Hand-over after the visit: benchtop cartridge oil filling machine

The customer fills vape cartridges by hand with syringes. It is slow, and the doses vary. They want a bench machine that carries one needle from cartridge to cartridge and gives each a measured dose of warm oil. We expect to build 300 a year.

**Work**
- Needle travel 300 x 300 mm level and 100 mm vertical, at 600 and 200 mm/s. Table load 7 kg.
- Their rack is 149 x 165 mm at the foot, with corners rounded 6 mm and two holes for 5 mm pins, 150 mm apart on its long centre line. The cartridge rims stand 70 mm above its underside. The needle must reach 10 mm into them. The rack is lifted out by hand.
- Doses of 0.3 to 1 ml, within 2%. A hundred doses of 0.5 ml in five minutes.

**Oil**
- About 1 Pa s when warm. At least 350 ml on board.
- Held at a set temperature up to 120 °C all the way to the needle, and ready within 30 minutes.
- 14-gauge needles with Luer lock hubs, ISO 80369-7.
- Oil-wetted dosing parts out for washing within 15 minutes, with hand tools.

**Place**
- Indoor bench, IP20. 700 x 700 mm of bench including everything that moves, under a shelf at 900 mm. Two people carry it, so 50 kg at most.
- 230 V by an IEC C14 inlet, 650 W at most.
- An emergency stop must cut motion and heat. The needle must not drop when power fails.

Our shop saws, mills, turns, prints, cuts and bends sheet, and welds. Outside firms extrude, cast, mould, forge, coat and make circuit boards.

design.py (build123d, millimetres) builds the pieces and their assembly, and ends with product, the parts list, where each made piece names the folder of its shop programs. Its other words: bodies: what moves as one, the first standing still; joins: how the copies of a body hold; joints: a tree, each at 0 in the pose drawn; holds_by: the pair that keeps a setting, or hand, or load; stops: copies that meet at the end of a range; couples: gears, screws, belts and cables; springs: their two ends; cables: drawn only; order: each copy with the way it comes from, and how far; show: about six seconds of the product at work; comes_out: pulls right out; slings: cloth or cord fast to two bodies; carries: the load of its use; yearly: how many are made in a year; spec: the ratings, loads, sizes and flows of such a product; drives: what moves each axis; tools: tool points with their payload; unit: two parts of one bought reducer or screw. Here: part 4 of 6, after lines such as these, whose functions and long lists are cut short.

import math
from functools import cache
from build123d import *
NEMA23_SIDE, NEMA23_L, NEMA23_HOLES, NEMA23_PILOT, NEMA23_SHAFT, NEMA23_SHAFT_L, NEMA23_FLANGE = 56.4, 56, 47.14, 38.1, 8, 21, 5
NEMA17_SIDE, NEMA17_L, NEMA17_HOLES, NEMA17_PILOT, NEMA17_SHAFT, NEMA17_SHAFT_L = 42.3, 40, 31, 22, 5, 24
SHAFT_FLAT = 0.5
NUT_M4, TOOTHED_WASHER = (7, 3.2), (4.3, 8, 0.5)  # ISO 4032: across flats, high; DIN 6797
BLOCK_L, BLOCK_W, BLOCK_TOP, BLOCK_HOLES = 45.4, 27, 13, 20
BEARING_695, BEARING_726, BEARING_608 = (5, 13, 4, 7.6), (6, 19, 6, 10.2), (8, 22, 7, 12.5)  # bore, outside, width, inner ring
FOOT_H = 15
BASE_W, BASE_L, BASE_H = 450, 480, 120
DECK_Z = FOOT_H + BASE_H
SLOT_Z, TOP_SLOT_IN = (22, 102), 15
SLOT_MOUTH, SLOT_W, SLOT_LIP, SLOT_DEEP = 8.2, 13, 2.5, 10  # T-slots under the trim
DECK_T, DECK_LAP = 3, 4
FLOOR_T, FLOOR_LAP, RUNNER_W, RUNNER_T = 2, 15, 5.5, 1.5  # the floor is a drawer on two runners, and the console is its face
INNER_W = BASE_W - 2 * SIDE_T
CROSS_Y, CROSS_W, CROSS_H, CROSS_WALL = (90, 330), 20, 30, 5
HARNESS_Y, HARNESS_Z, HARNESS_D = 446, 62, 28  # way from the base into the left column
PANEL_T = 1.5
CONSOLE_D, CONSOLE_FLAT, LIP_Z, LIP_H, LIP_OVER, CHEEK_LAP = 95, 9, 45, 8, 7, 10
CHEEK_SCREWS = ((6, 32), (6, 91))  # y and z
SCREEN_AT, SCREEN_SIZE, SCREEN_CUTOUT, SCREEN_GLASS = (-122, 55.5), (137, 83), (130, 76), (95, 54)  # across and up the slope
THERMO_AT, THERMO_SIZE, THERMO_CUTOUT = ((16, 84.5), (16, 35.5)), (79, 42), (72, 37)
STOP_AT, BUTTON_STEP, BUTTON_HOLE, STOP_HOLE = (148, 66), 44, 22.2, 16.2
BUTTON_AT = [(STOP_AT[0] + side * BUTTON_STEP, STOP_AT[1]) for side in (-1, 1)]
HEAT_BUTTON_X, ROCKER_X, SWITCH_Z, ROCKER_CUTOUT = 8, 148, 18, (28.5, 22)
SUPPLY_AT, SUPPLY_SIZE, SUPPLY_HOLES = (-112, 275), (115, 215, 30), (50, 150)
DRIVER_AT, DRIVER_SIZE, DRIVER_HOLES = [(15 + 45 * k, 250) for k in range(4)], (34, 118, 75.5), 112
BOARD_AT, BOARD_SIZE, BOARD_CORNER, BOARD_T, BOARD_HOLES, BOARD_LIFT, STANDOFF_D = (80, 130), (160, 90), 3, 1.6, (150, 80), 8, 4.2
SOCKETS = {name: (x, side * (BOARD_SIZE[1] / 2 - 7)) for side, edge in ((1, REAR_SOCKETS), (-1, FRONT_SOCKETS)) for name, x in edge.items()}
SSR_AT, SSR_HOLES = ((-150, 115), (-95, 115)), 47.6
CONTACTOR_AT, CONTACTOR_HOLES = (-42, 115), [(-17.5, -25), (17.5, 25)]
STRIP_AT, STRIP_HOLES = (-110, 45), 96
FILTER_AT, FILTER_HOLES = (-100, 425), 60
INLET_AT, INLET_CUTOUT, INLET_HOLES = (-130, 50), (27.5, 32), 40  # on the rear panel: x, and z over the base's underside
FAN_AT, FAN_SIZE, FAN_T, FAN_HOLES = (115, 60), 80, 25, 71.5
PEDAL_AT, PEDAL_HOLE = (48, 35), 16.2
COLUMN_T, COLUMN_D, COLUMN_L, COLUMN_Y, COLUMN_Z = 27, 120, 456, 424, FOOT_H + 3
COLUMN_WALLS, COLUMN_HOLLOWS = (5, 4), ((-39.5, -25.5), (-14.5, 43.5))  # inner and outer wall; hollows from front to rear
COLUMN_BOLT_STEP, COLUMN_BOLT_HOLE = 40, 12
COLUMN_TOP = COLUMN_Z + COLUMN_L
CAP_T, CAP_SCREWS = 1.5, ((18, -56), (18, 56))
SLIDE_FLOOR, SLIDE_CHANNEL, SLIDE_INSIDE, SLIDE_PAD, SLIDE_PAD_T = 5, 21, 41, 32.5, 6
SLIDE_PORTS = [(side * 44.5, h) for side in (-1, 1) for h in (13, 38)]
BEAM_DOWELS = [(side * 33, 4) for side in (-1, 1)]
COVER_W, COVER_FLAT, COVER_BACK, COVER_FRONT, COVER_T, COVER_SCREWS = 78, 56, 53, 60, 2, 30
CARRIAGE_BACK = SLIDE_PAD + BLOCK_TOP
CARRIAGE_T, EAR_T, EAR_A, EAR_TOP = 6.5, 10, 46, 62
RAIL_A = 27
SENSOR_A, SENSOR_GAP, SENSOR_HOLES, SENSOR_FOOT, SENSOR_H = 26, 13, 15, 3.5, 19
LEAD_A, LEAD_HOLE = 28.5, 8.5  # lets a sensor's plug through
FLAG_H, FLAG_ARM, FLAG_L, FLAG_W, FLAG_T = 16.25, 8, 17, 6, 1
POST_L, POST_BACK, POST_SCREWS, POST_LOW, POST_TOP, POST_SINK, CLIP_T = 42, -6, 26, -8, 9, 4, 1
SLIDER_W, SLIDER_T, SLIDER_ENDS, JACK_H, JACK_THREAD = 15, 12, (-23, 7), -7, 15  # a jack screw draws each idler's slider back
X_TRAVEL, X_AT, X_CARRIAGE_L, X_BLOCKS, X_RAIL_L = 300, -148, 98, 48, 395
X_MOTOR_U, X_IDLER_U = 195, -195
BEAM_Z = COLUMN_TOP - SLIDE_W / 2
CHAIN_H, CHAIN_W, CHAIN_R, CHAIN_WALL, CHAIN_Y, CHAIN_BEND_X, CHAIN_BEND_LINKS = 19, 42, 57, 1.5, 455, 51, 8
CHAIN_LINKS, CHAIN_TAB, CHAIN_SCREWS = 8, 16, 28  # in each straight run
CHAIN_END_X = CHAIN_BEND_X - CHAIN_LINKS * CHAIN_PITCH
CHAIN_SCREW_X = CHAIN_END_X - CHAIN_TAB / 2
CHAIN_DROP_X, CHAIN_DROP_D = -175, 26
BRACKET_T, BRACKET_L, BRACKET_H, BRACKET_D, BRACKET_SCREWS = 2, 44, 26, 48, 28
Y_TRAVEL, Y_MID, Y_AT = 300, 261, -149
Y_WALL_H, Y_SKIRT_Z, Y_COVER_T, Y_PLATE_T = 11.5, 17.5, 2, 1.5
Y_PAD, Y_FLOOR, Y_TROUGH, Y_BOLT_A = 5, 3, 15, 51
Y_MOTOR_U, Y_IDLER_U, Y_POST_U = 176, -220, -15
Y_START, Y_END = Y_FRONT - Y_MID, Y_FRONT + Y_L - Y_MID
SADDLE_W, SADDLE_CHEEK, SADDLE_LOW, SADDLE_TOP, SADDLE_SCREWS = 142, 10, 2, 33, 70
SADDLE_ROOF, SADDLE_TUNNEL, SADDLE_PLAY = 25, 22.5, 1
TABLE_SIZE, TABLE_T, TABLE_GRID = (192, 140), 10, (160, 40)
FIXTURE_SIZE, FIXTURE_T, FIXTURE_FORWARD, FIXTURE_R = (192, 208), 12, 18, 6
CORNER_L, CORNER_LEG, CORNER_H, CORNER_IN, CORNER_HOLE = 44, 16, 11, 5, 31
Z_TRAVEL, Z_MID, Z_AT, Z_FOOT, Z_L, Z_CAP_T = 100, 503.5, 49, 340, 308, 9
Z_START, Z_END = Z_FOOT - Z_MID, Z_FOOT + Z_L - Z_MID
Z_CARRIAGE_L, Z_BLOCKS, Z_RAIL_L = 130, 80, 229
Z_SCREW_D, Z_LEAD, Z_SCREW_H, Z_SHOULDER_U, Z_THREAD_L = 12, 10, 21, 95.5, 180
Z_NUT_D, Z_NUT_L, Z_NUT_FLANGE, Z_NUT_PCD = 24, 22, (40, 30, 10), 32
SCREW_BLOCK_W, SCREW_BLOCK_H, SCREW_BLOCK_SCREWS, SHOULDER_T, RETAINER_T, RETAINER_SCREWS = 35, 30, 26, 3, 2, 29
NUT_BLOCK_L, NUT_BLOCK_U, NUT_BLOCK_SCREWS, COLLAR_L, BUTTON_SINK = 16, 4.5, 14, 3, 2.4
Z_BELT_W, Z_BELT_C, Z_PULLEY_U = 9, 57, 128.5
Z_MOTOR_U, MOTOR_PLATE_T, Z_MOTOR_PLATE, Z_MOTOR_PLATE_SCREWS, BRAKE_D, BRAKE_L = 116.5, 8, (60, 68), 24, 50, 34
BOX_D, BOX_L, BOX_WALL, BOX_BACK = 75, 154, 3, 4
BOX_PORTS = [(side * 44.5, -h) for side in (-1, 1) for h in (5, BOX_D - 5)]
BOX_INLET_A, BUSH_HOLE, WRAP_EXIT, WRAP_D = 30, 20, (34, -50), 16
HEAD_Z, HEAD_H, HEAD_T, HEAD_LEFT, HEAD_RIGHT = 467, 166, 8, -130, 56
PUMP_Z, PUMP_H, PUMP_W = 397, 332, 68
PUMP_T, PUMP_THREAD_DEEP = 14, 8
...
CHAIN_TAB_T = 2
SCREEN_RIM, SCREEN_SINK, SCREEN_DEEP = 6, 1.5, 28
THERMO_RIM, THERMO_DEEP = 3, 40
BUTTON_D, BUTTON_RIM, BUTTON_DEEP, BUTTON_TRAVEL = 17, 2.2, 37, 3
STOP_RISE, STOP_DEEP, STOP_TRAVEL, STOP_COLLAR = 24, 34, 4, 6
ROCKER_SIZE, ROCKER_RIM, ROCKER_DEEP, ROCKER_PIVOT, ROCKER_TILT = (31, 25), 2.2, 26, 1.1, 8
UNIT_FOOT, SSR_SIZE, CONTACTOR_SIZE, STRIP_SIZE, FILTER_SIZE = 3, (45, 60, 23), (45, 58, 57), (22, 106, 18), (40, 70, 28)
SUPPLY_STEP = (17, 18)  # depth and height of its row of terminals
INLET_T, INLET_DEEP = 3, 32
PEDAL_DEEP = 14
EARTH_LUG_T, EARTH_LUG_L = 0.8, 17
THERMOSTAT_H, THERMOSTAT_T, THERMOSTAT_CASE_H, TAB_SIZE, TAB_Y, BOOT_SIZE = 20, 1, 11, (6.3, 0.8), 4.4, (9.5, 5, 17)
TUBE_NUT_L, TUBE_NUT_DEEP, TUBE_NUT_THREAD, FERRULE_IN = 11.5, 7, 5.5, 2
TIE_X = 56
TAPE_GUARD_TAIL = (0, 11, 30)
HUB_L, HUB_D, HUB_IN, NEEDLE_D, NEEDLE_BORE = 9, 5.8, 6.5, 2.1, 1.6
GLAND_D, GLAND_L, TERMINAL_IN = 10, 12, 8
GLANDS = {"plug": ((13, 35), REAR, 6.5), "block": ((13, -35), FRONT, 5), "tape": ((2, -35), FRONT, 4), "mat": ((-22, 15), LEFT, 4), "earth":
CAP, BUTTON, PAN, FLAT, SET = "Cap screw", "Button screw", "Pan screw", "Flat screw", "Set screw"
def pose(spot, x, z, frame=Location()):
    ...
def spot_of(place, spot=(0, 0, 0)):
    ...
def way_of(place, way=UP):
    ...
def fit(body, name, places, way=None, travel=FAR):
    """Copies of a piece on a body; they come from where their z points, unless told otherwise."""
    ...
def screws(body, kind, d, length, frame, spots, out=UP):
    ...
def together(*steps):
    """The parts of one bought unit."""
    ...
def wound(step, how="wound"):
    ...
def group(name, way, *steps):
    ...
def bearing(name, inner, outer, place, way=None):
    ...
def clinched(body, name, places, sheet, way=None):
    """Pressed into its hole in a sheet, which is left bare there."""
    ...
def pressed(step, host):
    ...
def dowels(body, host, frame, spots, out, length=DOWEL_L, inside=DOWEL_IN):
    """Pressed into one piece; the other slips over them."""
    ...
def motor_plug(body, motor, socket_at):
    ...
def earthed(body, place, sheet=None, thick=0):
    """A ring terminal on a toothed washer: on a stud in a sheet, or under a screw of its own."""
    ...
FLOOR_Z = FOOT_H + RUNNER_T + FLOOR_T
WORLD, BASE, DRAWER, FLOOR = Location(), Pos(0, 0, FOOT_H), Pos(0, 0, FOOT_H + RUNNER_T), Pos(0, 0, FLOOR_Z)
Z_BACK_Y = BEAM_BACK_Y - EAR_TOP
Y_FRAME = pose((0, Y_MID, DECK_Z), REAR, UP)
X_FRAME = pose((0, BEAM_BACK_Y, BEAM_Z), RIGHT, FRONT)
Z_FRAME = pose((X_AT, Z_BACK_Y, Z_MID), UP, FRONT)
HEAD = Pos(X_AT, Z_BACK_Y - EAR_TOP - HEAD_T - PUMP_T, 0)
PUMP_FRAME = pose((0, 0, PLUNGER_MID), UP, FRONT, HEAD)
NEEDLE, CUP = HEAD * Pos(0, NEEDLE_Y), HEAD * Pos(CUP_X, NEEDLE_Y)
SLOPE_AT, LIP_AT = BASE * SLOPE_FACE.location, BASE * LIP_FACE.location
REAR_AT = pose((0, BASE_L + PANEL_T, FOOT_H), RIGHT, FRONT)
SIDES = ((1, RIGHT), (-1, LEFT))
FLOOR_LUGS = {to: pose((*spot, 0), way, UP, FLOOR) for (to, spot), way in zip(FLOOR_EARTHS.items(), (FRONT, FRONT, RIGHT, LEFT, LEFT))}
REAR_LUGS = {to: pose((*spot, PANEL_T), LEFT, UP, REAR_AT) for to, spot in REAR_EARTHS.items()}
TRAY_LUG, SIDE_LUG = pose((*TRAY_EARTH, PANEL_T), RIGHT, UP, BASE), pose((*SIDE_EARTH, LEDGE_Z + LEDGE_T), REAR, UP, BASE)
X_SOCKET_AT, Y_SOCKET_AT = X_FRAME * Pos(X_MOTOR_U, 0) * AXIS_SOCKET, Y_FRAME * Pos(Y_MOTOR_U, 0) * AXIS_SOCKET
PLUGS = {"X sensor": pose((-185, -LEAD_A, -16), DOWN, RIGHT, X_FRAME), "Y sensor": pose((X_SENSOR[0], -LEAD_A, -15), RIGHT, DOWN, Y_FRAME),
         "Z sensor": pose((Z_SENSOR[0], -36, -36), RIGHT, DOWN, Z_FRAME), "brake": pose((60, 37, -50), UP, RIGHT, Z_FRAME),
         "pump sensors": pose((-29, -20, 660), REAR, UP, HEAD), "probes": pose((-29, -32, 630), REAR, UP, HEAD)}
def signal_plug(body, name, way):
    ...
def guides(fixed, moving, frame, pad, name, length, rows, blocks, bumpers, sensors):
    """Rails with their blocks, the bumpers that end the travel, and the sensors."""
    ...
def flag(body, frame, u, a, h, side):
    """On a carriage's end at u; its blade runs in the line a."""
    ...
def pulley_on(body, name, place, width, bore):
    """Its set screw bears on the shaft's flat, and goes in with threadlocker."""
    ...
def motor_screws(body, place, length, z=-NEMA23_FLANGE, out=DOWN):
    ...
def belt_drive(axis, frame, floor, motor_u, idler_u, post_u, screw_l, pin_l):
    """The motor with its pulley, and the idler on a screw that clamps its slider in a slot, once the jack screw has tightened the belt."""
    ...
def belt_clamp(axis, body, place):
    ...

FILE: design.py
def base_steps():
    steps = [fit("frame", "Right base side", [Location((BASE_W / 2, 0, FOOT_H), (0, 0, 90))]),
             fit("frame", "Cross member", [BASE * Pos(0, y, SLOT_Z[1]) for y in CROSS_Y], LEFT),
             *group("left side", LEFT,
                    fit("frame", "Left base side", [Location((-BASE_W / 2, BASE_L, FOOT_H), (0, 0, -90))]),
                    *earthed("frame", SIDE_LUG),
                    fit("frame", "Long bush", facing([(-INNER_W / 2, HARNESS_Y, HARNESS_Z)], RIGHT, BASE)))]
    for side, out in SIDES:
        steps.append(screws("frame", CAP, 6, 16, BASE, [(side * (INNER_W / 2 + CROSS_WALL), y, SLOT_Z[1]) for y in CROSS_Y], out))
        for y in row(3, COLUMN_BOLT_STEP):
            steps.append(fit("frame", "Slot nut", [pose((side * (BASE_W / 2 - SLOT_LIP), COLUMN_Y + y, z), REAR, out, BASE) for z in SLOT_Z], REAR))
        steps.append(dowels("frame", f"{'Right' if side > 0 else 'Left'} base side", BASE, at_x(side * BASE_W / 2, SIDE_DOWELS), out))
    return [
        *steps,
        fit("frame", "Foot", facing(at_z(0, FEET), UP, BASE), DOWN),
        screws("frame", CAP, 5, 12, BASE, at_z(-FOOT_SEAT, FEET), DOWN),
        *group("deck", UP,
               fit("frame", "Deck", [Pos(0, 0, DECK_Z - DECK_T)]),
               pressed(fit("frame", "Deck bush", facing([(X_SENSOR[0], -LEAD_A, -DECK_T)], DOWN, Y_FRAME)), "Deck-1")),
    ]


SADDLE_AT = Y_FRAME * Pos(Y_AT, 0)
TABLE_AT = Pos(0, Y_MID + Y_AT, DECK_Z + SADDLE_TOP)
FIXTURE_AT = TABLE_AT * Pos(0, -FIXTURE_FORWARD, TABLE_T)


def y_steps():
    front, rear = (pose((end, 0, 0), across, out, Y_FRAME) for end, across, out in ((Y_START, FRONT, LEFT), (Y_END, REAR, RIGHT)))
    end_plate = lambda plate: [fit("frame", "Y end plate", [plate], UP), screws("frame", BUTTON, 4, 8, plate, at_z(Y_PLATE_T, Y_BODY_PORTS))]
    return [
        *group("Y module", UP,
               fit("frame", "Y body", [Y_FRAME]),
               *guides("frame", "table", Y_FRAME, Y_PAD, "Long", X_RAIL_L, (-RAIL_A, RAIL_A), [Y_AT + u for u in both(X_BLOCKS)], bumper_spots(Y_TRAVEL, X_CARRIAGE_L), [X_SENSOR]),
               *belt_drive("Y", Y_FRAME, Y_FLOOR, Y_MOTOR_U, Y_IDLER_U, Y_AT + Y_POST_U, 10, 30)),
        screws("frame", CAP, 5, 20, Y_FRAME, at_z(Y_WALL_H - 5.5, Y_BOLTS)),
        *belt_clamp("Y", "table", SADDLE_AT * Pos(Y_POST_U, 0, Y_BELT_H)),
        *group("saddle", UP,
               fit("table", "Saddle", [SADDLE_AT]),
               dowels("table", "Saddle", SADDLE_AT, at_z(SADDLE_TOP, SADDLE_DOWELS), UP),
               *flag("table", SADDLE_AT, -X_CARRIAGE_L / 2, -SENSOR_A, Y_PAD + FLAG_H, -1)),
        screws("table", CAP, 3, 6, SADDLE_AT, at_z(Y_PAD + BLOCK_TOP + 3, block_holes(X_BLOCKS))),
        screws("table", FLAT, 3, 10, SADDLE_AT, at_z(SADDLE_ROOF, grid(POST_SCREWS, 0, Y_POST_U))),
        *end_plate(front),
        screws("frame", CAP, 4, 16, Y_FRAME, [(Y_START - Y_PLATE_T, 0, JACK_H)], LEFT),  # the belt is tightened and its idler locked before the cover goes on
        fit("frame", "Y cover", [Y_FRAME]),
        *end_plate(rear),
        *[screws("frame", BUTTON, 3, 8, plate, at_z(Y_PLATE_T, Y_COVER_PORTS)) for plate in (front, rear)],
        motor_plug("frame", "Axis motor-1", Y_SOCKET_AT),
        signal_plug("frame", "Y sensor", DOWN),
    ]


def table_steps():
    return [
        fit("table", "Table", [TABLE_AT]),
        screws("table", CAP, 5, 12, TABLE_AT, at_z(TABLE_T - 5.5, [(a, u) for u, a in SADDLE_HOLES])),
        dowels("table", "Table", TABLE_AT, at_z(TABLE_T, TABLE_DOWELS[1]), UP),
        *group("fixture", UP,
               fit("table", "Fixture plate", [FIXTURE_AT]),
               fit("table", "Rack pin", facing(at_z(0, FIXTURE_PINS), UP, FIXTURE_AT)),
               fit("table", "Corner block", [FIXTURE_AT * corner for corner in CORNERS]),
               screws("table", CAP, 5, 14, FIXTURE_AT, at_z(FIXTURE_T + CORNER_H - 7, CORNER_SCREWS))),
        screws("table", CAP, 5, 12, FIXTURE_AT, at_z(FIXTURE_T - 7.5, FIXTURE_SCREWS)),
    ]


def floor_steps():
    holes, lying = grid(*BOARD_HOLES, *BOARD_AT), lambda spots, turn=0: [FLOOR * Location((*spot, 0), (0, 0, turn)) for spot in spots]
    return [
        fit("frame", "Floor", [DRAWER]),
        clinched("frame", "Standoff", facing(at_z(0, holes), UP, DRAWER), "Floor", DOWN),
        clinched("frame", "Clinch nut M4", facing(at_z(0, UNIT_HOLES), DOWN, DRAWER), "Floor"),
        clinched("frame", "Clinch nut M4", facing(at_z(0, FLOOR_SCREWS), UP, FLOOR), "Floor"),
        *[step for place in FLOOR_LUGS.values() for step in earthed("frame", place, "Floor", FLOOR_T)],
        fit("frame", "Controller board", [DRAWER * Pos(*BOARD_AT, BOARD_LIFT)]),
        screws("frame", PAN, 3, 6, DRAWER, at_z(BOARD_LIFT + BOARD_T, holes)),
        fit("frame", "Power supply", lying([SUPPLY_AT])),
        screws("frame", BUTTON, 4, 6, DRAWER, at_z(0, grid(*SUPPLY_HOLES, *SUPPLY_AT)), DOWN),
        fit("frame", "Stepper driver", lying(DRIVER_AT)),
        fit("frame", "Solid state relay", lying(SSR_AT)),
        fit("frame", "Contactor", lying([CONTACTOR_AT])),
        fit("frame", "Terminal strip", lying([STRIP_AT], 90)),
        fit("frame", "Mains filter", lying([FILTER_AT], 90)),
        screws("frame", CAP, 4, 8, FLOOR, at_z(UNIT_FOOT, UNIT_HOLES)),
    ]


def rear_steps():
    inlet, pedal = (pose((*spot, 0), LEFT, DOWN, REAR_AT) for spot in (INLET_AT, PEDAL_AT))
    fan_holes = grid(FAN_HOLES, FAN_HOLES, *FAN_AT)
    return [
        *group("rear panel", REAR,
               fit("frame", "Rear panel", [REAR_AT]),
               clinched("frame", "Clinch nut M3", facing(at_z(PANEL_T, grid(INLET_HOLES, 0, *INLET_AT)), UP, REAR_AT), "Rear panel"),
               *[step for place in REAR_LUGS.values() for step in earthed("frame", place, "Rear panel", PANEL_T)],
               fit("frame", "Mains inlet", [inlet]),
               screws("frame", FLAT, 3, 8, inlet, at_z(INLET_T, grid(INLET_HOLES, 0))),
               fit("frame", "Fan", [REAR_AT * Pos(*FAN_AT, PANEL_T)]),
               screws("frame", BUTTON, 4, 35, REAR_AT, at_z(0, fan_holes), DOWN),
               fit("frame", "Lock nut M4", facing(at_z(PANEL_T + FAN_T, fan_holes), UP, REAR_AT)),
               fit("frame", "Pedal socket", [pedal]),
               fit("frame", "Pedal socket nut", facing([(0, 0, -PANEL_T)], DOWN, pedal))),
        screws("frame", BUTTON, 4, 10, REAR_AT, at_z(0, REAR_SCREWS), DOWN),
    ]


X_CARRIAGE_AT = X_FRAME * Pos(X_AT, 0, CARRIAGE_BACK)
COLUMN_AT = {1: Pos(BASE_W / 2, COLUMN_Y, COLUMN_Z), -1: Location((-BASE_W / 2, COLUMN_Y, COLUMN_Z), (0, 0, 180))}


def cover_on(body, name, place, holes):
    return [fit(body, name, [place]), screws(body, PAN, 4, 14, place, at_z(COVER_FRONT - COVER_BACK, holes))]


def column_feet(side):
    place = COLUMN_AT[side]
    return [screws("frame", CAP, 6, 12, place, at_x(COLUMN_WALLS[0], COLUMN_BOLTS), RIGHT), fit("frame", "Hole plug", facing(at_x(COLUMN_T, COLUMN_BOLTS), RIGHT, place))]


def column_screws(side, spots):
    return screws("frame", FLAT, 4, 40, COLUMN_AT[side], at_x(COLUMN_T, handed(side, spots)), RIGHT)


def bridge_steps():
    """Dowels square the columns to the base and the beam to the columns; the left column closes the bridge."""
    jack = handed(-1, [X_JACK])
    steps = [
        fit("frame", "Right column", [COLUMN_AT[1]], RIGHT),
        *column_feet(1),
        *group("X slide", LEFT,
               fit("frame", "X beam", [X_FRAME]),
               *[dowels("frame", "X beam", X_FRAME, at_x(side * BASE_W / 2, BEAM_DOWELS), out) for side, out in SIDES],
               *guides("frame", "carriage", X_FRAME, SLIDE_PAD, "Long", X_RAIL_L, (-RAIL_A, RAIL_A), [X_AT + u for u in both(X_BLOCKS)], bumper_spots(X_TRAVEL, X_CARRIAGE_L), [X_SENSOR]),
               *belt_drive("X", X_FRAME, SLIDE_FLOOR, X_MOTOR_U, X_IDLER_U, X_AT, 12, 35),
               *belt_clamp("X", "carriage", X_FRAME * Pos(X_AT, 0, X_BELT_H)),
               fit("carriage", "Belt riser", [X_CARRIAGE_AT * Pos(0, 0, -RISER_H / 2)]),
               *group("X carriage", FRONT, fit("carriage", "X carriage", [X_CARRIAGE_AT]), *flag("carriage", X_CARRIAGE_AT, -X_CARRIAGE_L / 2, -SENSOR_A, FLAG_H - BLOCK_TOP, -1)),
               screws("carriage", CAP, 3, 6, X_CARRIAGE_AT, at_z(3, block_holes(X_BLOCKS))),
               screws("carriage", CAP, 3, 40, X_FRAME, at_z(X_BELT_H + POST_LOW + POST_SINK, grid(POST_SCREWS, 0, X_AT)), DOWN)),
        column_screws(1, BEAM_SCREWS),
        *group("left column", LEFT,
               fit("frame", "Left column", [COLUMN_AT[-1]]),
               fit("frame", "Column grommet", facing([(-BASE_W / 2, HARNESS_Y, BEAM_Z)], RIGHT))),
        *column_feet(-1),
        column_screws(-1, BEAM_SCREWS),
        screws("frame", CAP, 4, 20, COLUMN_AT[-1], at_x(COLUMN_WALLS[0], jack), RIGHT),
        fit("frame", "Hole plug", facing(at_x(COLUMN_T, jack), RIGHT, COLUMN_AT[-1])),
        motor_plug("frame", "Axis motor-2", X_SOCKET_AT),
        signal_plug("frame", "X sensor", REAR),
        fit("frame", "Beam rear cover", [X_FRAME], REAR),
        fit("frame", "Chain grommet", [Pos(CHAIN_DROP_X, CHAIN_Y, COLUMN_TOP)]),
    ]
    for side, place in COLUMN_AT.items():
        steps += [column_screws(side, REAR_COVER_SCREWS),
                  fit("frame", "Column cap", [place * Pos(0, 0, COLUMN_L)]),
                  screws("frame", PAN, 4, 8, place, at_z(COLUMN_L + CAP_T, CAP_SCREWS))]
    return steps + cover_on("frame", "X cover", X_FRAME * Pos(0, 0, COVER_BACK), X_COVER_HOLES)


Z_CARRIAGE_AT = Z_FRAME * Pos(Z_AT, 0, CARRIAGE_BACK)
Z_SCREW_AT = Pos(X_AT, Z_BACK_Y - Z_SCREW_H, Z_MID)
Z_MOTOR_AT = Z_SCREW_AT * Pos(0, Z_BELT_C, Z_MOTOR_U)
Z_TURN = Rot(0, 0, 90 + tooth_angle(0))
BRACKET_AT = Pos(CHAIN_END_X, Z_BACK_Y + BOX_D, Z_MID + BRACKET_U)


def fixed_end(body, rotor, name, number, size, shoulder, block_name, retainer_screws):
    """A pair of bearings between the screw's shoulder and its lock nut, and between the block's shoulder and its retainer."""
    top = shoulder * Pos(0, 0, 2 * size[2])
    return [
        fit(body, block_name, [shoulder * Pos(0, 0, -SHOULDER_T)]),
        *[bearing(number, rotor, body, shoulder * Pos(0, 0, z)) for z in (0, size[2])],
        fit(body, f"{name} retainer", [top]),
        screws(body, BUTTON, 3, 8, top, at_z(RETAINER_T, grid(retainer_screws, 0))),
        fit(rotor, f"{name} collar", [top]),
        fit(rotor, f"{name} lock nut", [top * Pos(0, 0, COLLAR_L)]),
    ]


def z_steps():
    shoulder, nut = Z_SCREW_AT * Pos(0, 0, Z_SHOULDER_U), pose((0, 0, Z_AT + NUT_BLOCK_U - NUT_BLOCK_L / 2), LEFT, DOWN, Z_SCREW_AT)
    foot, box_floor = shoulder * Pos(0, 0, -Z_THREAD_L), pose((X_AT, Z_BACK_Y, Z_MID + BOX_FOOT_U), LEFT, UP)
    bottom, top = pose((X_AT, Z_BACK_Y, Z_FOOT - Z_CAP_T), LEFT, UP), pose((X_AT, Z_BACK_Y, Z_FOOT + Z_L + Z_CAP_T), RIGHT, DOWN)
    return [
        *group("Z slide", FRONT,
               fit("carriage", "Z body", [Z_FRAME]),
               *group("Z screw", FRONT,
                      together(fit("Z screw", "Z ball screw", [shoulder * Z_TURN]), fit("head", "Z ball nut", [nut])),
                      fit("head", "Nut block", [nut], UP),
                      *fixed_end("carriage", "Z screw", "Z", "708", BEARING_608, shoulder, "Screw block", RETAINER_SCREWS),
                      *pulley_on("Z screw", "Z screw pulley", Z_SCREW_AT * Pos(0, 0, Z_PULLEY_U) * Z_TURN, Z_BELT_W, Z_SEAT_D)),
               screws("carriage", FLAT, 4, 12, Z_FRAME, at_z(0, TOP_BLOCK_HOLES), DOWN),
               *guides("carriage", "head", Z_FRAME, SLIDE_PAD, "Z", Z_RAIL_L, (-RAIL_A, RAIL_A), [Z_AT + u for u in both(Z_BLOCKS)], bumper_spots(Z_TRAVEL, Z_CARRIAGE_L), [Z_SENSOR]),
               *group("Z motor", REAR,
                      together(fit("carriage", "Z motor", [Z_MOTOR_AT]), fit("Z rotor", "Z motor shaft", [Z_MOTOR_AT * Z_TURN])),
                      fit("carriage", "Z motor plate", [pose((X_AT, Z_BACK_Y, Z_MID + Z_MOTOR_U), LEFT, UP)]),
                      *motor_screws("carriage", Z_MOTOR_AT, 14, MOTOR_PLATE_T, UP),
                      *pulley_on("Z rotor", "Z motor pulley", Z_MOTOR_AT * Pos(0, 0, Z_PULLEY_U - Z_MOTOR_U) * Z_TURN, Z_BELT_W, NEMA23_SHAFT)),
               screws("carriage", CAP, 4, 12, Z_FRAME, at_z(SLIDE_FLOOR, Z_MOTOR_PLATE_HOLES)),
               # The motor is slid in for the belt and back out; its screws, which a driver reaches from above, are tightened then.
               wound(fit("carriage", "Z belt", [pose((0, 0, Z_PULLEY_U + (Z_BELT_W + 3) / 2), REAR, UP, Z_SCREW_AT)])),
               *group("Z carriage", FRONT, fit("head", "Z carriage", [Z_CARRIAGE_AT]), *flag("head", Z_CARRIAGE_AT, Z_CARRIAGE_L / 2, -SENSOR_A, FLAG_H - BLOCK_TOP, 1)),
               screws("head", CAP, 3, 6, Z_CARRIAGE_AT, at_z(3, block_holes(Z_BLOCKS))),
               screws("head", BUTTON, 4, 10, Z_CARRIAGE_AT, at_z(CARRIAGE_T - BUTTON_SINK, grid(0, NUT_BLOCK_SCREWS, NUT_BLOCK_U))),
               screws("head", CAP, 4, 16, nut, at_z(Z_NUT_FLANGE[2], Z_NUT_HOLES)),  # from below, once the nut has found its line by the fixed bearings
               fit("carriage", "Screw block", [pose((0, 0, SHOULDER_T), LEFT, DOWN, foot)]),
               bearing("608", "Z screw", "carriage", pose((0, 0, 0), LEFT, DOWN, foot)),
               screws("carriage", BUTTON, 4, 8, Z_FRAME, at_z(BUTTON_SINK, FOOT_BLOCK_HOLES), DOWN),
               motor_plug("carriage", "Z motor-1", Z_MOTOR_AT * Z_SOCKET),
               *[signal_plug("carriage", name, REAR) for name in ("Z sensor", "brake")],
               *group("motor box", REAR,
                      fit("carriage", "Motor box", [Z_FRAME]),
                      fit("carriage", "Box grommet", facing([(CHAIN_TOP_Z - Z_MID, BOX_INLET_A, -BOX_D)], DOWN, Z_FRAME)),
                      fit("carriage", "Motor box floor", [box_floor], DOWN),
                      screws("carriage", BUTTON, 4, 10, box_floor, at_z(-PANEL_T, BOX_PORTS), DOWN),
                      *group("chain bracket", REAR,
                             fit("carriage", "Chain bracket", [BRACKET_AT]),
                             clinched("carriage", "Clinch nut M4", facing(at_z(-BRACKET_T, SHELF_HOLES), DOWN, BRACKET_AT), "Chain bracket")),
                      screws("carriage", BUTTON, 4, 6, Z_FRAME, at_z(-BOX_D - BRACKET_T, BRACKET_HOLES), DOWN)),
               screws("carriage", BUTTON, 4, 6, Z_FRAME, at_z(-PANEL_T, BOX_FLOOR_HOLES), DOWN),
               fit("carriage", "Z bottom cap", [bottom], DOWN),
               screws("carriage", FLAT, 4, 16, bottom, at_z(0, SLIDE_PORTS), DOWN),
               fit("carriage", "Z top cap", [top], UP),
               screws("carriage", FLAT, 4, 16, top, at_z(0, SLIDE_PORTS + BOX_PORTS), DOWN),
               fit("carriage", "Cap grommet", facing([(-WRAP_EXIT[0], WRAP_EXIT[1], 0)], DOWN, top))),
        screws("carriage", FLAT, 5, 14, Z_FRAME, at_z(SLIDE_FLOOR, Z_MOUNT_HOLES)),
        *cover_on("carriage", "Z cover", Z_FRAME * Pos((Z_START + Z_END) / 2, 0, COVER_BACK), Z_COVER_HOLES),
        fit("frame", "Drag chain", [Pos(CHAIN_BEND_X, CHAIN_Y, COLUMN_TOP)], RIGHT),
        *[screws(body, BUTTON, 4, 6, WORLD, at_z(COLUMN_TOP + z + CHAIN_TAB_T, grid(0, CHAIN_SCREWS, CHAIN_SCREW_X, CHAIN_Y))) for body, z in (("frame", 0), ("carriage", 2 * CHAIN_R))],
    ]


VALVE_AT, HEATER_BLOCK_AT = NEEDLE * Pos(0, 0, VALVE_Z), HEAD * Pos(0, -PAD_T, VALVE_Z)
INLET_PORT = pose((-VALVE_SIZE[0] / 2, 0, INLET_Z), REAR, RIGHT, NEEDLE)
BARREL_AT = VALVE_AT * Pos(0, 0, VALVE_SIZE[2])
INLET_BALL = INLET_PORT * Pos(0, 0, CHAMBER_FLOOR + BALL_SEATED)
OUTLET_BALL = pose((0, 0, PORT_DEEP - BALL_SEATED), RIGHT, DOWN, VALVE_AT)
PLUNGER_AT = STROKE / 2
PLUNGER_TOP = PLUNGER_MID + PLUNGER_AT
PUMP_SCREW_AT = HEAD * Pos(0, PUMP_SCREW_Y)
PUMP_MOTOR_AT = pose((0, 0, PUMP_MOTOR_Z), FRONT, DOWN, PUMP_SCREW_AT)
OIL_VALVE_AT, ELBOW_AT, CUP_CAP_AT = (CUP * Pos(0, 0, z) for z in (CUP_Z - OIL_VALVE_BALL, ELBOW_Z, CUP_Z + CUP_BOTTOM_H + CUP_TUBE_L))
THERMOSTAT_AT, HEATER_PROBE = HEATER_BLOCK_AT * Pos(0, -HEATER_D / 2, HEATER_H), pose((-HEATER_W / 2, *PROBE_AT), REAR, LEFT, HEATER_BLOCK_AT)
HEATER_LUG, CUP_LUG = pose((-HEATER_W / 2, *HEATER_EARTH), DOWN, LEFT, HEATER_BLOCK_AT), pose((*CUP_EARTH, CUP_Z + CUP_BOSS_H), LEFT, DOWN, CUP)
PUMP_LUG = pose(at_y(0, [PUMP_EARTH])[0], UP, FRONT, HEAD)
CARTRIDGE_AT = pose((-HEATER_W / 2, *HEATER_AT), REAR, LEFT, HEATER_BLOCK_AT)
PLUG, JUNCTION = HEAD * Location(PLUG_AT, (0, PLUG_LEAN, 0)), pose(at_y(PUMP_T, [JUNCTION_AT])[0], RIGHT, FRONT, HEAD)
LEAD_PLATE_X = -PUMP_W / 2 - LEAD_PLATE_T


def ringed(name, ring, place, way, *more):
    """It takes an O-ring over its thread, and is screwed in to its shoulder."""
    inward = -Vector(way)
    return group(name.lower(), way_of(place, way), fit("head", name, [place]), fit("head", ring, [place * Pos(inward * RELIEF_L / 2)], way_of(place, inward)), *more)

def pump_drive_steps():
    slider, half, facing_front = HEAD * Pos(0, 0, PLUNGER_TOP), PUMP_CARRIAGE[2] / 2, Rot(0, 0, -90)
    nut, coupling = pose((0, PUMP_SCREW_Y, PUMP_SHELF_LOW), RIGHT, DOWN, slider), PUMP_SCREW_AT * Pos(0, 0, COUPLING_Z) * facing_front
    return [
        *guides("head", "plunger", PUMP_FRAME, 0, "Pump", PUMP_RAIL_L, [0], [PLUNGER_AT], PUMP_BUMPERS, PUMP_SENSORS),
        *group("plunger carriage", FRONT,
               fit("plunger", "Plunger carriage", [slider]),
               *[step for side in (-1, 1) for step in flag("plunger", PUMP_FRAME, PLUNGER_AT + side * half, -PUMP_SENSOR_X, FLAG_H, side)]),
        screws("plunger", CAP, 3, 14, slider, at_y(-BLOCK_TOP - PUMP_CARRIAGE[1], grid(BLOCK_HOLES, BLOCK_HOLES)), FRONT),
        together(fit("pump rotor", "Pump ball screw", [PUMP_SCREW_AT * Pos(0, 0, PUMP_SHOULDER_Z) * facing_front], DOWN), fit("plunger", "Pump ball nut", [nut])),
        *fixed_end("head", "pump rotor", "Pump", "726", BEARING_726, PUMP_SCREW_AT * Pos(0, 0, PUMP_SHOULDER_Z), "Pump bearing block", PUMP_RETAINER_SCREWS),
        dowels("head", "Pump bearing block", HEAD, at_y(0, PUMP_DOWELS[1]), REAR),
        fit("pump rotor", "Coupling", [coupling]),
        *group("pump motor", UP,
               together(fit("head", "Pump motor", [PUMP_MOTOR_AT]), fit("pump rotor", "Pump motor shaft", [PUMP_MOTOR_AT])),
               fit("head", "Pump motor plate", [HEAD * Pos(0, 0, PUMP_MOTOR_Z - MOTOR_PLATE_T)], DOWN),
               screws("head", CAP, 3, 12, PUMP_MOTOR_AT, at_z(MOTOR_PLATE_T, grid(NEMA17_HOLES, NEMA17_HOLES)))),
        screws("head", FLAT, 4, 20, HEAD, at_y(PUMP_T, PUMP_BACK_HOLES), REAR),
        screws("pump rotor", SET, 3, 6, coupling, [(NEMA17_SHAFT / 2 - SHAFT_FLAT + 6, 0, z) for z in COUPLING_SCREWS], RIGHT),  # on the flats, with threadlocker
        screws("plunger", CAP, 3, 12, nut, at_z(PUMP_NUT_FLANGE[2], grid(*PUMP_NUT_HOLES))),  # once the nut has found its line
        fit("plunger", "Plunger fork", [slider * Pos(0, NEEDLE_Y, PUMP_SHELF_LOW - FORK_T)], DOWN),
        screws("plunger", BUTTON, 3, 8, slider, at_z(PUMP_SHELF_LOW - FORK_T, FORK_HOLES), DOWN),
    ]


def wet_end_steps():
    """All of the pump that the oil wets; for cleaning it is drawn off its dowels after two screws and the tube nut."""
    plunger = NEEDLE * Pos(0, 0, PLUNGER_TOP - PLUNGER_L)
    return [
        fit("head", "Valve body", [VALVE_AT]),
        fit("head", "Valve spring", [INLET_BALL * Pos(0, 0, BALL_IN_SPRING)], LEFT),
        fit("inlet ball", "Check ball", [INLET_BALL], LEFT),
        *ringed("Inlet seat", "Port ring", INLET_PORT, DOWN),
        fit("head", "Tube nut", [pose((0, 0, TUBE_NUT_THREAD - FITTING_HEX - INLET_NOSE), RIGHT, DOWN, INLET_PORT)]),
        fit("outlet ball", "Check ball", [OUTLET_BALL]),
        fit("head", "Valve spring", [OUTLET_BALL * Pos(0, 0, BALL_IN_SPRING)]),
        *ringed("Nozzle", "Port ring", VALVE_AT, DOWN, pressed(fit("head", "Luer collar", [VALVE_AT * Pos(0, 0, -FITTING_HEX)], DOWN), "Nozzle-1")),
        *ringed("Barrel", "Barrel ring", BARREL_AT, UP),
        *group("plunger", UP,
               fit("plunger", "Plunger", [plunger]),
               *[fit("plunger", "Plunger ring", [plunger * Pos(0, 0, z + GROOVE_W / 2)], DOWN) for z in GROOVE_Z[::-1]],
               *[wound(fit("plunger", "Guide ring", [plunger * Pos(0, 0, z)]), "opened") for z in GUIDE_Z]),
    ]


def pump_steps():
    return [
        fit("head", "Pump plate", [HEAD * Pos(0, 0, PUMP_Z)]),
        *earthed("head", PUMP_LUG),
        *pump_drive_steps(),
        fit("head", "Heater pad", [pose((0, 0, VALVE_Z + HEATER_H / 2), RIGHT, FRONT, HEAD)]),
        *group("heater", FRONT,
               fit("head", "Heater block", [HEATER_BLOCK_AT]),
               dowels("head", "Heater block", HEATER_BLOCK_AT, at_y(0, HEATER_DOWELS), REAR, 20),
               dowels("head", "Heater block", HEATER_BLOCK_AT, at_y(-HEATER_D, HEATER_DOWELS), FRONT),
               fit("head", "Cartridge heater", [CARTRIDGE_AT]),
               screws("head", SET, 4, 6, HEATER_BLOCK_AT, [(0, HEATER_AT[0], HEATER_AT[1] - CARTRIDGE_D / 2 - 6)], DOWN),
               fit("head", "Thermostat", [THERMOSTAT_AT]),
               screws("head", PAN, 3, 6, THERMOSTAT_AT, at_z(THERMOSTAT_T, grid(THERMOSTAT_HOLES, 0))),
               pressed(fit("head", "Terminal boot", [THERMOSTAT_AT * Pos(*spot, THERMOSTAT_CASE_H) for spot in grid(0, 2 * TAB_Y)]), "Thermostat-1"),
               fit("head", "Temperature probe", [HEATER_PROBE]),
               *earthed("head", HEATER_LUG)),
        screws("head", FLAT, 4, 30, HEAD, at_y(PUMP_T, [(x, VALVE_Z + z) for x, z in HEATER_SCREWS]), REAR),
        *group("wet end", FRONT, *wet_end_steps()),
        screws("head", CAP, 4, 35, VALVE_AT, at_y(-VALVE_SIZE[1] / 2, HEATER_SCREWS), FRONT),
        motor_plug("head", "Pump motor-1", PUMP_MOTOR_AT * PUMP_SOCKET),
        *[signal_plug("head", name, LEFT) for name in ("pump sensors", "probes")],
        fit("head", "Loom plate", [HEAD * Pos(0, 0, PUMP_Z + PUMP_H)]),
        screws("head", PAN, 3, 8, HEAD, [(x, EDGE_SCREW_Y, PUMP_Z + PUMP_H + LOOM_PLATE_T) for x in LOOM_PLATE_SCREW_X]),
        fit("head", "Shroud grommet", [HEAD * Pos(*WRAP_ENTRY, PUMP_Z + PUMP_H + LOOM_PLATE_T)]),
        fit("head", "Lead plate", [pose((LEAD_PLATE_X, 0, SHROUD_Z), REAR, RIGHT, HEAD)], LEFT),
        screws("head", PAN, 3, 6, HEAD, [(LEAD_PLATE_X, EDGE_SCREW_Y, z) for z in LEAD_PLATE_SCREW_Z], LEFT),
        *[fit("head", f"{name} grommet", facing(at_x(LEAD_PLATE_X, [spot]), LEFT, HEAD)) for name, spot in (("Mains", MAINS_ENTRY), ("Probe", PROBE_ENTRY))],
    ]


def cup_clamp(z):
    return [fit("head", "Cup clamp", [CUP * Pos(0, 0, z)]), screws("head", CAP, 3, 20, CUP, [(CLAMP_BOLT_X, CLAMP_BOLT_SEAT, z + CLAMP_T / 2)], FRONT)]


def cup_steps():
    return [
        fit("head", "Cup bottom", [CUP * Pos(0, 0, CUP_Z)]),
        fit("head", "Cup tube", [CUP * Pos(0, 0, CUP_Z + CUP_BOTTOM_H)]),
        *cup_clamp(CLAMP_Z[0]),
        *earthed("head", CUP_LUG),
        wound(fit("head", "Heating mat", [CUP * Pos(0, 0, MAT_Z)])),
        wound(fit("head", "Lagging", [CUP * Pos(0, 0, MAT_Z)])),
        *cup_clamp(CLAMP_Z[1]),
        together(fit("head", "Oil valve", [OIL_VALVE_AT], DOWN), fit("valve handle", "Oil valve handle", [OIL_VALVE_AT])),
        fit("head", "Elbow", [ELBOW_AT], DOWN),
        fit("head", "Feed tube", [ELBOW_AT * Pos(TUBE_START - CUP_X, 0)], RIGHT),
    ]


def head_steps():
    tie = pose((TIE_X, 0, INLET_Z - ELBOW_Z), (0, -0.5, -1), RIGHT, ELBOW_AT)
    return [
        *group("head", FRONT,
               fit("head", "Head plate", [HEAD * Pos(0, PUMP_T, HEAD_Z)]),
               *group("pump", FRONT, *pump_steps()),
               screws("head", FLAT, 5, 20, HEAD, at_y(PUMP_T + HEAD_T, PUMP_SCREWS), REAR),
               fit("head", "Junction box", [JUNCTION]),
               screws("head", BUTTON, 4, 10, JUNCTION, at_z(UNIT_FOOT, JUNCTION_SCREWS)),
               fit("head", "Clamp pad", [pose((CUP_X, PUMP_T, z + CLAMP_T / 2), RIGHT, FRONT, HEAD) for z in CLAMP_Z]),
               *group("cup", LEFT, *cup_steps()),
               screws("head", FLAT, 5, 20, HEAD, at_y(PUMP_T + HEAD_T, CLAMP_HOLES), REAR),
               fit("head", "Tape thermostat", [ELBOW_AT], REAR, 20),
               wound(fit("head", "Heating tape", [ELBOW_AT])),
               wound(fit("head", "Cable tie", [tie]), "tied"),
               *group("pump shroud", FRONT,
                      fit("head", "Pump shroud", [HEAD * Pos(0, 0, SHROUD_Z)]),
                      fit("head", "Pump shroud side", [pose((-PUMP_W / 2 - SHROUD_T, 0, SHROUD_Z), REAR, RIGHT, HEAD)], LEFT)),
               *[screws("head", PAN, 3, 6, HEAD, [(side * (PUMP_W / 2 + SHROUD_T), EDGE_SCREW_Y, z) for z in SHROUD_SCREW_Z], out) for side, out in SIDES]),
        screws("head", CAP, 5, 12, Z_CARRIAGE_AT, at_z(EAR_TOP - CARRIAGE_BACK + HEAD_T - 5, HEAD_SCREWS)),
        fit("head", "Cup shroud", [CUP * Pos(0, 0, HEAD_Z)], FRONT),
        screws("head", PAN, 3, 6, CUP, [(-CUP_SHROUD_W / 2, CUP_SHROUD_SCREW_Y, z + CLAMP_T / 2) for z in CLAMP_Z], LEFT),
        fit("head", "Heater plug", [PLUG]),
        fit("cup cap", "Cup cap", [CUP_CAP_AT]),
        {**fit("head", "Needle", [VALVE_AT * Pos(0, 0, NOZZLE_END + HUB_IN)], DOWN, 60), "lead": LOCK_LEAD, "at": spot_of(VALVE_AT)},
    ]


SCREEN, STOP, ROCKER = SLOPE_AT * Pos(*SCREEN_AT), SLOPE_AT * Pos(*STOP_AT), LIP_AT * Pos(ROCKER_X, SWITCH_Z)
THERMOS = [SLOPE_AT * Pos(*spot) for spot in THERMO_AT]
BUTTONS = {"reset": SLOPE_AT * Pos(*BUTTON_AT[0]), "start": SLOPE_AT * Pos(*BUTTON_AT[1]), "heating": LIP_AT * Pos(HEAT_BUTTON_X, SWITCH_Z)}
ROCKER_AT = ROCKER * Location((0, 0, ROCKER_PIVOT - 1), (0, ROCKER_TILT, 0))


def drawer_steps():
    """The console is the face of the drawer that holds the electrics; it is wired while it stands out, and four screws shut it."""
    behind = lambda place: facing([(0, 0, -PANEL_T)], DOWN, place)
    buttons = []
    for job, place in BUTTONS.items():
        kind = "Heating button" if job == "heating" else "Push button"
        buttons += [together(fit("frame", kind, [place]), fit(f"{job} button", f"{kind} face", [place])), fit("frame", f"{kind} nut", behind(place))]
    console = group(
        "console", FRONT,
        fit("frame", "Console tray", [BASE]),
        *earthed("frame", TRAY_LUG, "Console tray", PANEL_T),
        fit("frame", "Console panel", [BASE]),
        fit("frame", "Console cheek", [pose((BASE_W / 2, 0, 0), REAR, RIGHT, BASE)]),
        fit("frame", "Console cheek", [pose((-BASE_W / 2 - PANEL_T, 0, 0), REAR, RIGHT, BASE)], LEFT),
        *buttons,
        together(fit("frame", "Stop button", [STOP]), fit("stop head", "Stop button head", [STOP])),
        fit("frame", "Stop button nut", behind(STOP)),
        together(fit("frame", "Power switch", [ROCKER]), fit("rocker", "Power switch rocker", [ROCKER_AT])),
        fit("frame", "Temperature controller", THERMOS),
        together(fit("frame", "Touchscreen", [SCREEN]), fit("frame", "Touchscreen glass", [SCREEN * Pos(0, 0, SCREEN_RIM - SCREEN_SINK)])))
    steps = group("drawer", FRONT, *floor_steps(), *console, screws("frame", BUTTON, 4, 6, BASE, at_z(0, FLOOR_SCREWS), DOWN))
    for side, out in SIDES:
        steps += [screws("frame", PAN, 4, 8, BASE, at_x(side * (BASE_W / 2 + PANEL_T), CHEEK_SCREWS), out),
                  fit("frame", "Side trim", [BASE * Location((side * BASE_W / 2, CHEEK_LAP + SIDE_TRIM_L / 2, z), (0, 0, side * 90)) for z in SLOT_Z], out)]
    return [*steps, fit("frame", "Top trim", [pose((side * (BASE_W / 2 - TOP_SLOT_IN), BASE_L / 2, DECK_Z), REAR, LEFT) for side, _ in SIDES], UP, 60)]


ORDER = [*base_steps(), *y_steps(), *bridge_steps(), *z_steps(), *head_steps(), *drawer_steps(), *rear_steps(), *table_steps()]


def laid(body, radius, *spots):
    """Straight runs from spot to spot with rounded corners, as points with their headings."""
    spots = [Vector(spot) for spot in spots]
    legs = [b - a for a, b in zip(spots, spots[1:])]
    room = [leg.length * (0.95 if k in (0, len(legs) - 1) else 0.48) for k, leg in enumerate(legs)]
    run = [(body, spots[0], legs[0].normalized())]
    for k, (before, after) in enumerate(zip(legs, legs[1:])):
        cut = min(max(radius * math.tan(math.radians(before.get_angle(after) / 2)), 1), room[k], room[k + 1])
        run += [(body, spots[k + 1] + leg.normalized() * reach, leg.normalized()) for leg, reach in ((before, -cut), (after, cut))]
    return [*run, (body, spots[-1], legs[-1].normalized())]


def draped(*points):
    """A free curve through points of several bodies."""
    spots = [Vector(spot) for _, spot in points]
    return [(body, spot, (after - before).normalized()) for (body, _), spot, before, after in zip(points, spots, spots[:1] + spots, spots[1:] + spots[-1:])]


def strand(run, across, over):
    """One cable of a loom, so far off its middle."""
    side, last, points = Vector(REAR), run[0][2], []
    for body, spot, way in run:
        side, last = side - (last + way) * side.dot(way) / (1 + last.dot(way)), way
        points.append((body, spot + side * across + way.cross(side) * over, way))
    return points


def cable(d, *runs, finish="black rubber"):
    return {"d": d, "finish": finish, "through": [[body, [round(v, 2) for v in spot], [round(v, 3) for v in way]] for run in runs for body, spot, way in run]}


def wire(d, *spots, finish="black rubber", body="frame"):
    return cable(d, laid(body, 3.5 * d, *spots), finish=finish)


def on_floor(spot, dx, dy, z):
    return spot[0] + dx, spot[1] + dy, FLOOR_Z + z


def on_board(name):
    return BOARD_AT[0] + SOCKETS[name][0], BOARD_AT[1] + SOCKETS[name][1], FOOT_H + RUNNER_T + BOARD_LIFT + BOARD_T + 7


def to_driver(axis, end, z, dx=0):
    """To the signal terminals on a driver's front (end -1), or to those for supply and motor on its rear."""
    return [on_floor(DRIVERS[axis], dx, end * (DRIVER_HOLES / 2 - 4.5 + ahead), z - FLOOR_Z) for ahead in (22, 0)]


def on_supply(pole):
    return on_floor(SUPPLY_AT, 11 * pole - 44, SUPPLY_STEP[0] / 2 - SUPPLY_SIZE[1] / 2, SUPPLY_STEP[1])


def on_strip(pole):
    return on_floor(STRIP_AT, 9 * pole - 40.5, 0, STRIP_SIZE[2])


def on_contactor(pole, side):
    return on_floor(CONTACTOR_AT, 9 * pole - 18, 14 * side, CONTACTOR_SIZE[2])


def on_ssr(k, dx, dy):
    return on_floor(SSR_AT[k], dx, dy, SSR_SIZE[2])


def on_head(*spots):
    return [spot_of(HEAD, spot) for spot in spots]


def rise(spot, z):
    """Up from a terminal, to the height at which the cable runs."""
    x, y, _ = spot
    return spot, (x, y, z)


def drop(spot, z):
    return rise(spot, z)[::-1]


def back_of(place, deep, x=0, y=0):
    """To a terminal behind a panel unit."""
    return spot_of(place, (x, y, -deep - 18)), spot_of(place, (x, y, -deep))


def to_lug(place, ahead=12):
    """Into the barrel of a ring terminal."""
    return [spot_of(place, (EARTH_LUG_L + x, 0, TOOTHED_WASHER[2] + 2.2)) for x in (ahead, 0)]


def to_motor(place, ahead=20):
    return [spot_of(place, (0, 0, PLUG_OUT + z)) for z in (ahead, 0)]


def to_plug(name, end=1, ahead=12):
    """Into the loom's end of a signal plug (end 1), or into the other."""
    return [spot_of(PLUGS[name], (0, 0, end * (SIGNAL_PLUG[2] / 2 + z))) for z in (ahead, 0)]


def from_gland(name, ahead=16):
    """From a terminal in the junction box, out through a gland."""
    spot, out, _ = GLANDS[name]
    return [spot_of(JUNCTION, Vector(*spot, JUNCTION_SIZE[2] / 2) + Vector(out) * z) for z in (-TERMINAL_IN, GLAND_L + ahead)]


def from_sensor(frame, sensor, pad, behind):
    """Through the hole under it."""
    return [spot_of(frame, (sensor[0], -LEAD_A, h)) for h in (pad, -behind)]


def fold(x):
    """Slack for the drawer, beside the drivers."""
    return at_x(x, [(420, 27), (420, 62.5), (225, 62.5), (225, 98), (382, 98)])


DRIVERS = dict(zip(("X", "Y", "Z", "pump"), DRIVER_AT))
BLACK, GREEN, RED, BLUE, GREY = "black rubber", "green plastic", "red plastic", "blue plastic", "grey plastic"
PAIR = ((1, RED), (-1, "black plastic"))
INLET_FACE = pose((*INLET_AT, 0), LEFT, DOWN, REAR_AT)
LOOM_R, LOOM_OFF, LOOM_T = 22, 3.5, 13  # it lies flat, and off the middle of each bush where it bends
LOOM_Z, LOOM_TOP, CHAIN_LOW = FOOT_H + HARNESS_Z - LOOM_OFF, BEAM_Z + LOOM_OFF, COLUMN_TOP + CHAIN_H / 2
LOOM_X = -BASE_W / 2 - COLUMN_T + COLUMN_WALLS[1] + LOOM_T / 2
LOOP_X, LOOP_Y = (-62, -95, -165), (370, 205)  # the loom's service loop over the supply lets the drawer out by 330
UP_COLUMN = laid("frame", 30, *at_z(LOOM_Z, [(LOOP_X[0], LOOP_Y[0]), (LOOP_X[1], LOOP_Y[0]), (LOOP_X[1], LOOP_Y[1]), (LOOP_X[2], LOOP_Y[1]), (LOOP_X[2], HARNESS_Y), (-200, HARNESS_Y)]))
UP_COLUMN += laid("frame", LOOM_R, *at_y(HARNESS_Y, [(-208, LOOM_Z), (LOOM_X, LOOM_Z), (LOOM_X, LOOM_TOP), (LOOM_X + 26, LOOM_TOP)]))
INTO_CHAIN = laid("frame", LOOM_R, *at_y(CHAIN_Y, [(CHAIN_DROP_X - LOOM_OFF, COLUMN_TOP - 16), (CHAIN_DROP_X - LOOM_OFF, CHAIN_LOW), (CHAIN_END_X, CHAIN_LOW)]))
IN_CHAIN = [("frame", Vector(CHAIN_BEND_X + x, CHAIN_Y, CHAIN_LOW + z), Vector(way)) for x, z, way in ((0, 0, RIGHT), (CHAIN_R - 1, CHAIN_R, UP))]
IN_CHAIN += laid("carriage", LOOM_R, *at_z(CHAIN_TOP_Z, [(CHAIN_BEND_X, CHAIN_Y), (X_AT - BOX_INLET_A, CHAIN_Y), (X_AT - BOX_INLET_A, Z_BACK_Y + BOX_D)]))
WRAP_START = (X_AT - WRAP_EXIT[0], Z_BACK_Y - WRAP_EXIT[1], Z_FOOT + Z_L)
ARCH = [("carriage", Vector(WRAP_START), Vector(UP))]
ARCH += draped(("carriage", WRAP_START), *[("carriage", spot) for spot in ((-185, 408, 674), (-190, 426, 696), (-172, 449, 706), (-136, 455, 715), (-92, 440, 722), (-64, 412, 736))],
               *[("head", spot) for spot in on_head((48, 59, 773), (14, 14, 779), (-9, -22, 768), (*WRAP_ENTRY, 735))])[1:-1]
ARCH += [("head", Vector(*on_head((*WRAP_ENTRY, PUMP_Z + PUMP_H))), Vector(DOWN))]
TO_HEAD = [("carriage", Vector(X_AT - 38, Z_BACK_Y + 52, CHAIN_TOP_Z + 24), Vector(UP))] + ARCH
# Each cable of the loom: its diameter, its colour, and its place in the bundle in the column (20 x 13), the chain (16) and the arch's wrap (14)
LOOM = {
    "heaters": (6.5, BLACK, (-3.3, 2.9), (4.5, 0.7), (-2.9, -1.8)),  # chain cable 4 G 0.75, 300/500 V
    "pump": (6, BLACK, (3, 3), (-4.7, 0.6), (3.6, -0.7)),  # each motor's is chain cable 4 x 0.5
    "pump sensors": (4, GREY, (7.6, 0), (-2.4, 5.3), (1.7, 4.3)),
    "probes": (4, GREY, (-7.8, -0.5), (1.8, 5.5), (-2.6, 3.8)),  # two screened pairs
    "earth": (3, GREEN, (7.5, 3.6), (4.6, -4.3), (1.1, -4.9)),
    "Z": (6, BLACK, (-3, -3.3), (-0.1, -4.8)),
    "brake": (3, RED, (-8, 3.2), (-4.7, -4.1)),
    "Z sensor": (3, GREY, (-7.5, -4.1), (-0.3, 2.2)),
    "X": (6, BLACK, (3, -3)),
    "X sensor": (3, GREY, (7.5, -3.6)),
}


def in_loom(name, start, end, short=0):
    """From the drawer round the service loop and as far along as it goes; it may leave the last run so many points short."""
    d, finish, *places = LOOM[name]
    runs = [point for run, place in zip((UP_COLUMN + (INTO_CHAIN if places[1:] else []), IN_CHAIN, TO_HEAD), places) for point in strand(run, *place)]
    entry, body = runs[0][1], runs[-1][0]
    return cable(d, laid("frame", 3.5 * d, *start, entry + (32, 0), entry + (6, 0)), runs[:len(runs) - short], laid(body, 3.5 * d, *end), finish=finish)


def from_board(name, x):
    """Between the supply and the drivers."""
    return *rise(on_board(name), 54), (x, 184, 54), (x, 320, 60)


def on_pump(d, *spots, finish=BLACK):
    return wire(d, *spots, finish=finish, body="head")


PUMP_SENSOR_AT = [(PUMP_SENSOR_X - 3, -SENSOR_FOOT / 2, PLUNGER_MID + u + (SENSOR_HOLES + 7) / 2) for u, _ in PUMP_SENSORS]
MAINS_IN, PROBE_IN = ([(LEAD_PLATE_X + x, *entry) for x in (-20, 11)] for entry in (MAINS_ENTRY, PROBE_ENTRY))
BLOCK_LEAD = [*from_gland("block"), *on_head((-73, -7, 480), (-70, -35, 464), (-67, -38, 420), MAINS_IN[0])]
TAPE_TAIL = [spot_of(ELBOW_AT, Vector(TAPE_GUARD_TAIL) + (0, 0, z)) for z in (10, 0)]
PLUG_DROP = draped(*[("head", spot) for spot in (spot_of(PLUG, (0, 0, -6)), *on_head((-64, -38, 650), (-67, -22, 643), (-65, -4, 638), (-61, 4, 620)), from_gland("plug", 0)[1])])
CABLES = [
    # mains
    wire(6, *back_of(INLET_FACE, INLET_DEEP)[::-1], (-138, 395, 55), (-138, 235, 55), (-96, 235, 55), (-108, 360, 68), *drop(on_floor(FILTER_AT, -8, -10, FILTER_SIZE[2]), 70)),
    wire(6, *rise(on_floor(FILTER_AT, 12, 0, FILTER_SIZE[2]), 76), (-44, 375, 56), (-40, 190, 30), (-12, 150, 30), (-12, 60, 30), (120, 0, 33), *back_of(ROCKER, ROCKER_DEEP, -6)),
    wire(6, *back_of(ROCKER, ROCKER_DEEP, 6)[::-1], (140, -5, 46), (0, 30, 56), *drop(on_strip(9), 56)),
    wire(6, *rise(on_strip(1), 58), (-168, 110, 58), *drop(on_supply(0.5), 58)),
    *[wire(4, *rise(on_strip(8 + k), 62 + 6 * k), *back_of(THERMOS[k], THERMO_DEEP, -24)) for k in (0, 1)],
    wire(4, *rise(on_strip(8), 52), (-70, 0, 46), (0, -10, 28), *back_of(BUTTONS["heating"], BUTTON_DEEP, -3)),
    wire(4, *back_of(BUTTONS["heating"], BUTTON_DEEP, 3)[::-1], (0, 10, 30), (-40, 60, 90), *drop(on_contactor(0, -1), 90)),
    *[wire(4, *rise(on_contactor(0, 1), 90), *drop(on_ssr(k, 12, 14), 90)) for k in (0, 1)],
    *[wire(2, *rise(on_ssr(k, 12 * pole, -14), 72 + 5 * k), (-20 + 3 * pole, 14, 72 + 5 * k), *back_of(THERMOS[k], THERMO_DEEP, 3 * pole - 8), finish=colour) for k in (0, 1) for pole, colour in PAIR],
    *[wire(4, *rise(on_ssr(k, -12, 14), 60 + 6 * k), *drop(on_strip(2 + k), 60 + 6 * k)) for k in (0, 1)],
    # earth: one wire in each ring terminal
    wire(3, *back_of(INLET_FACE, INLET_DEEP, -9, 9)[::-1], (-110, 434, 92), *to_lug(REAR_LUGS["inlet"], 22), finish=GREEN),
    wire(3, *to_lug(REAR_LUGS["floor"])[::-1], (-106, 460, 76), (-110, 420, 80), (-146, 395, 60), (-146, 226, 54), (-72, 226, 54), (-66, 392, 54), *to_lug(FLOOR_LUGS["rear panel"]), finish=GREEN),
    wire(3, *to_lug(REAR_LUGS["frame"])[::-1], (-165, 474, 34), (-187, 455, 28), *to_lug(SIDE_LUG), finish=GREEN),

    wire(3, *to_lug(FLOOR_LUGS["console"])[::-1], (-22, 8, 26), *to_lug(TRAY_LUG, 24), finish=GREEN),
    wire(3, *to_lug(FLOOR_LUGS["heaters"])[::-1], (-152, 16, 50), *drop(on_strip(0), 52), finish=GREEN),
    wire(3, *to_lug(FLOOR_LUGS["supply"])[::-1], (-132, 156, 50), *drop(on_supply(2), 52), finish=GREEN),
    # 24 V
    wire(5, *rise(on_supply(7), 92), *drop(on_contactor(2, 1), 92), finish=RED),
    wire(4, *rise(on_supply(8), 52), (-10, 160, 52), *drop(on_board("supply"), 52), finish=RED),
    wire(5, *rise(on_contactor(2, -1), 92), (-26, 150, 92), (-26, 325, 42), *to_driver("X", 1, 40, -8), finish=RED),
    *[wire(4, *to_driver(a, 1, 40, 8)[::-1], *to_driver(b, 1, 40, -8), finish=RED) for a, b in (("X", "Y"), ("Y", "Z"), ("Z", "pump"))],
    wire(3, *rise(on_board("relay"), 52), *back_of(STOP, STOP_DEEP, 3), finish=RED),
    wire(3, *back_of(STOP, STOP_DEEP, -3)[::-1], (60, 40, 88), *drop(on_contactor(4, -1), 88), finish=RED),
    wire(3, *rise(on_board("brake"), 92), *drop(on_contactor(3, -1), 92), finish=RED),
    *[wire(1.6, *rise(Vector(on_board("fan")) + (1.25 * pole, 0), 44 + pole), (171 + pole, 182, 44), (171 + pole, 215, 27), *fold(171 + pole),
           *at_z(FOOT_H + FAN_AT[1] + 28 + pole, [(FAN_AT[0] + 34, 430), (FAN_AT[0] + 34, BASE_L - FAN_T)]), finish=colour) for pole, colour in PAIR],
    # signals
    *[wire(4, *rise(on_board(axis), 50 + 6 * k), *to_driver(axis, -1, 84), finish=GREY) for k, axis in enumerate(DRIVERS)],
    wire(5, *rise(on_board("screen"), 86), (-50, 30, 86), *back_of(SCREEN, SCREEN_DEEP, 20), finish=GREY),
    *[wire(4, *rise(on_board("panel"), 56), *back_of(BUTTONS[job], BUTTON_DEEP), finish=GREY) for job in ("reset", "start")],
    wire(3, *rise(on_board("panel"), 60), *back_of(STOP, STOP_DEEP, 0, 4), finish=GREY),
    wire(3, *rise(on_board("ready"), 68), (70, 10, 68), *back_of(THERMOS[1], THERMO_DEEP, 30), finish=GREY),
    wire(3, *back_of(THERMOS[1], THERMO_DEEP, 30)[::-1], *back_of(THERMOS[0], THERMO_DEEP, 30), finish=GREY),
    wire(2.5, *back_of(THERMOS[1], THERMO_DEEP, 18)[::-1], *back_of(THERMOS[0], THERMO_DEEP, 18), finish=GREY),  # the probe cable's second pair
    wire(4, *rise(on_board("pedal"), 52), (185, 180, 52), (185, 220, 27), *fold(185), (70, 412, 62), *at_z(FOOT_H + PEDAL_AT[1], [(PEDAL_AT[0], 440), (PEDAL_AT[0], BASE_L + PANEL_T - PEDAL_DEEP)]), finish=GREY),
    wire(3, *rise(on_board("Y sensor"), 64), (37.5, 170, 66), (37.5, 260, 66), (37.5, 260, 97), *to_plug("Y sensor", 1, 15), finish=GREY),
    wire(6, *to_driver("Y", 1, 80)[::-1], (70, 345, 50), (177, 350, 27), *fold(177), (120, 384, 96), (60, 372, 92), *to_motor(Y_SOCKET_AT)),
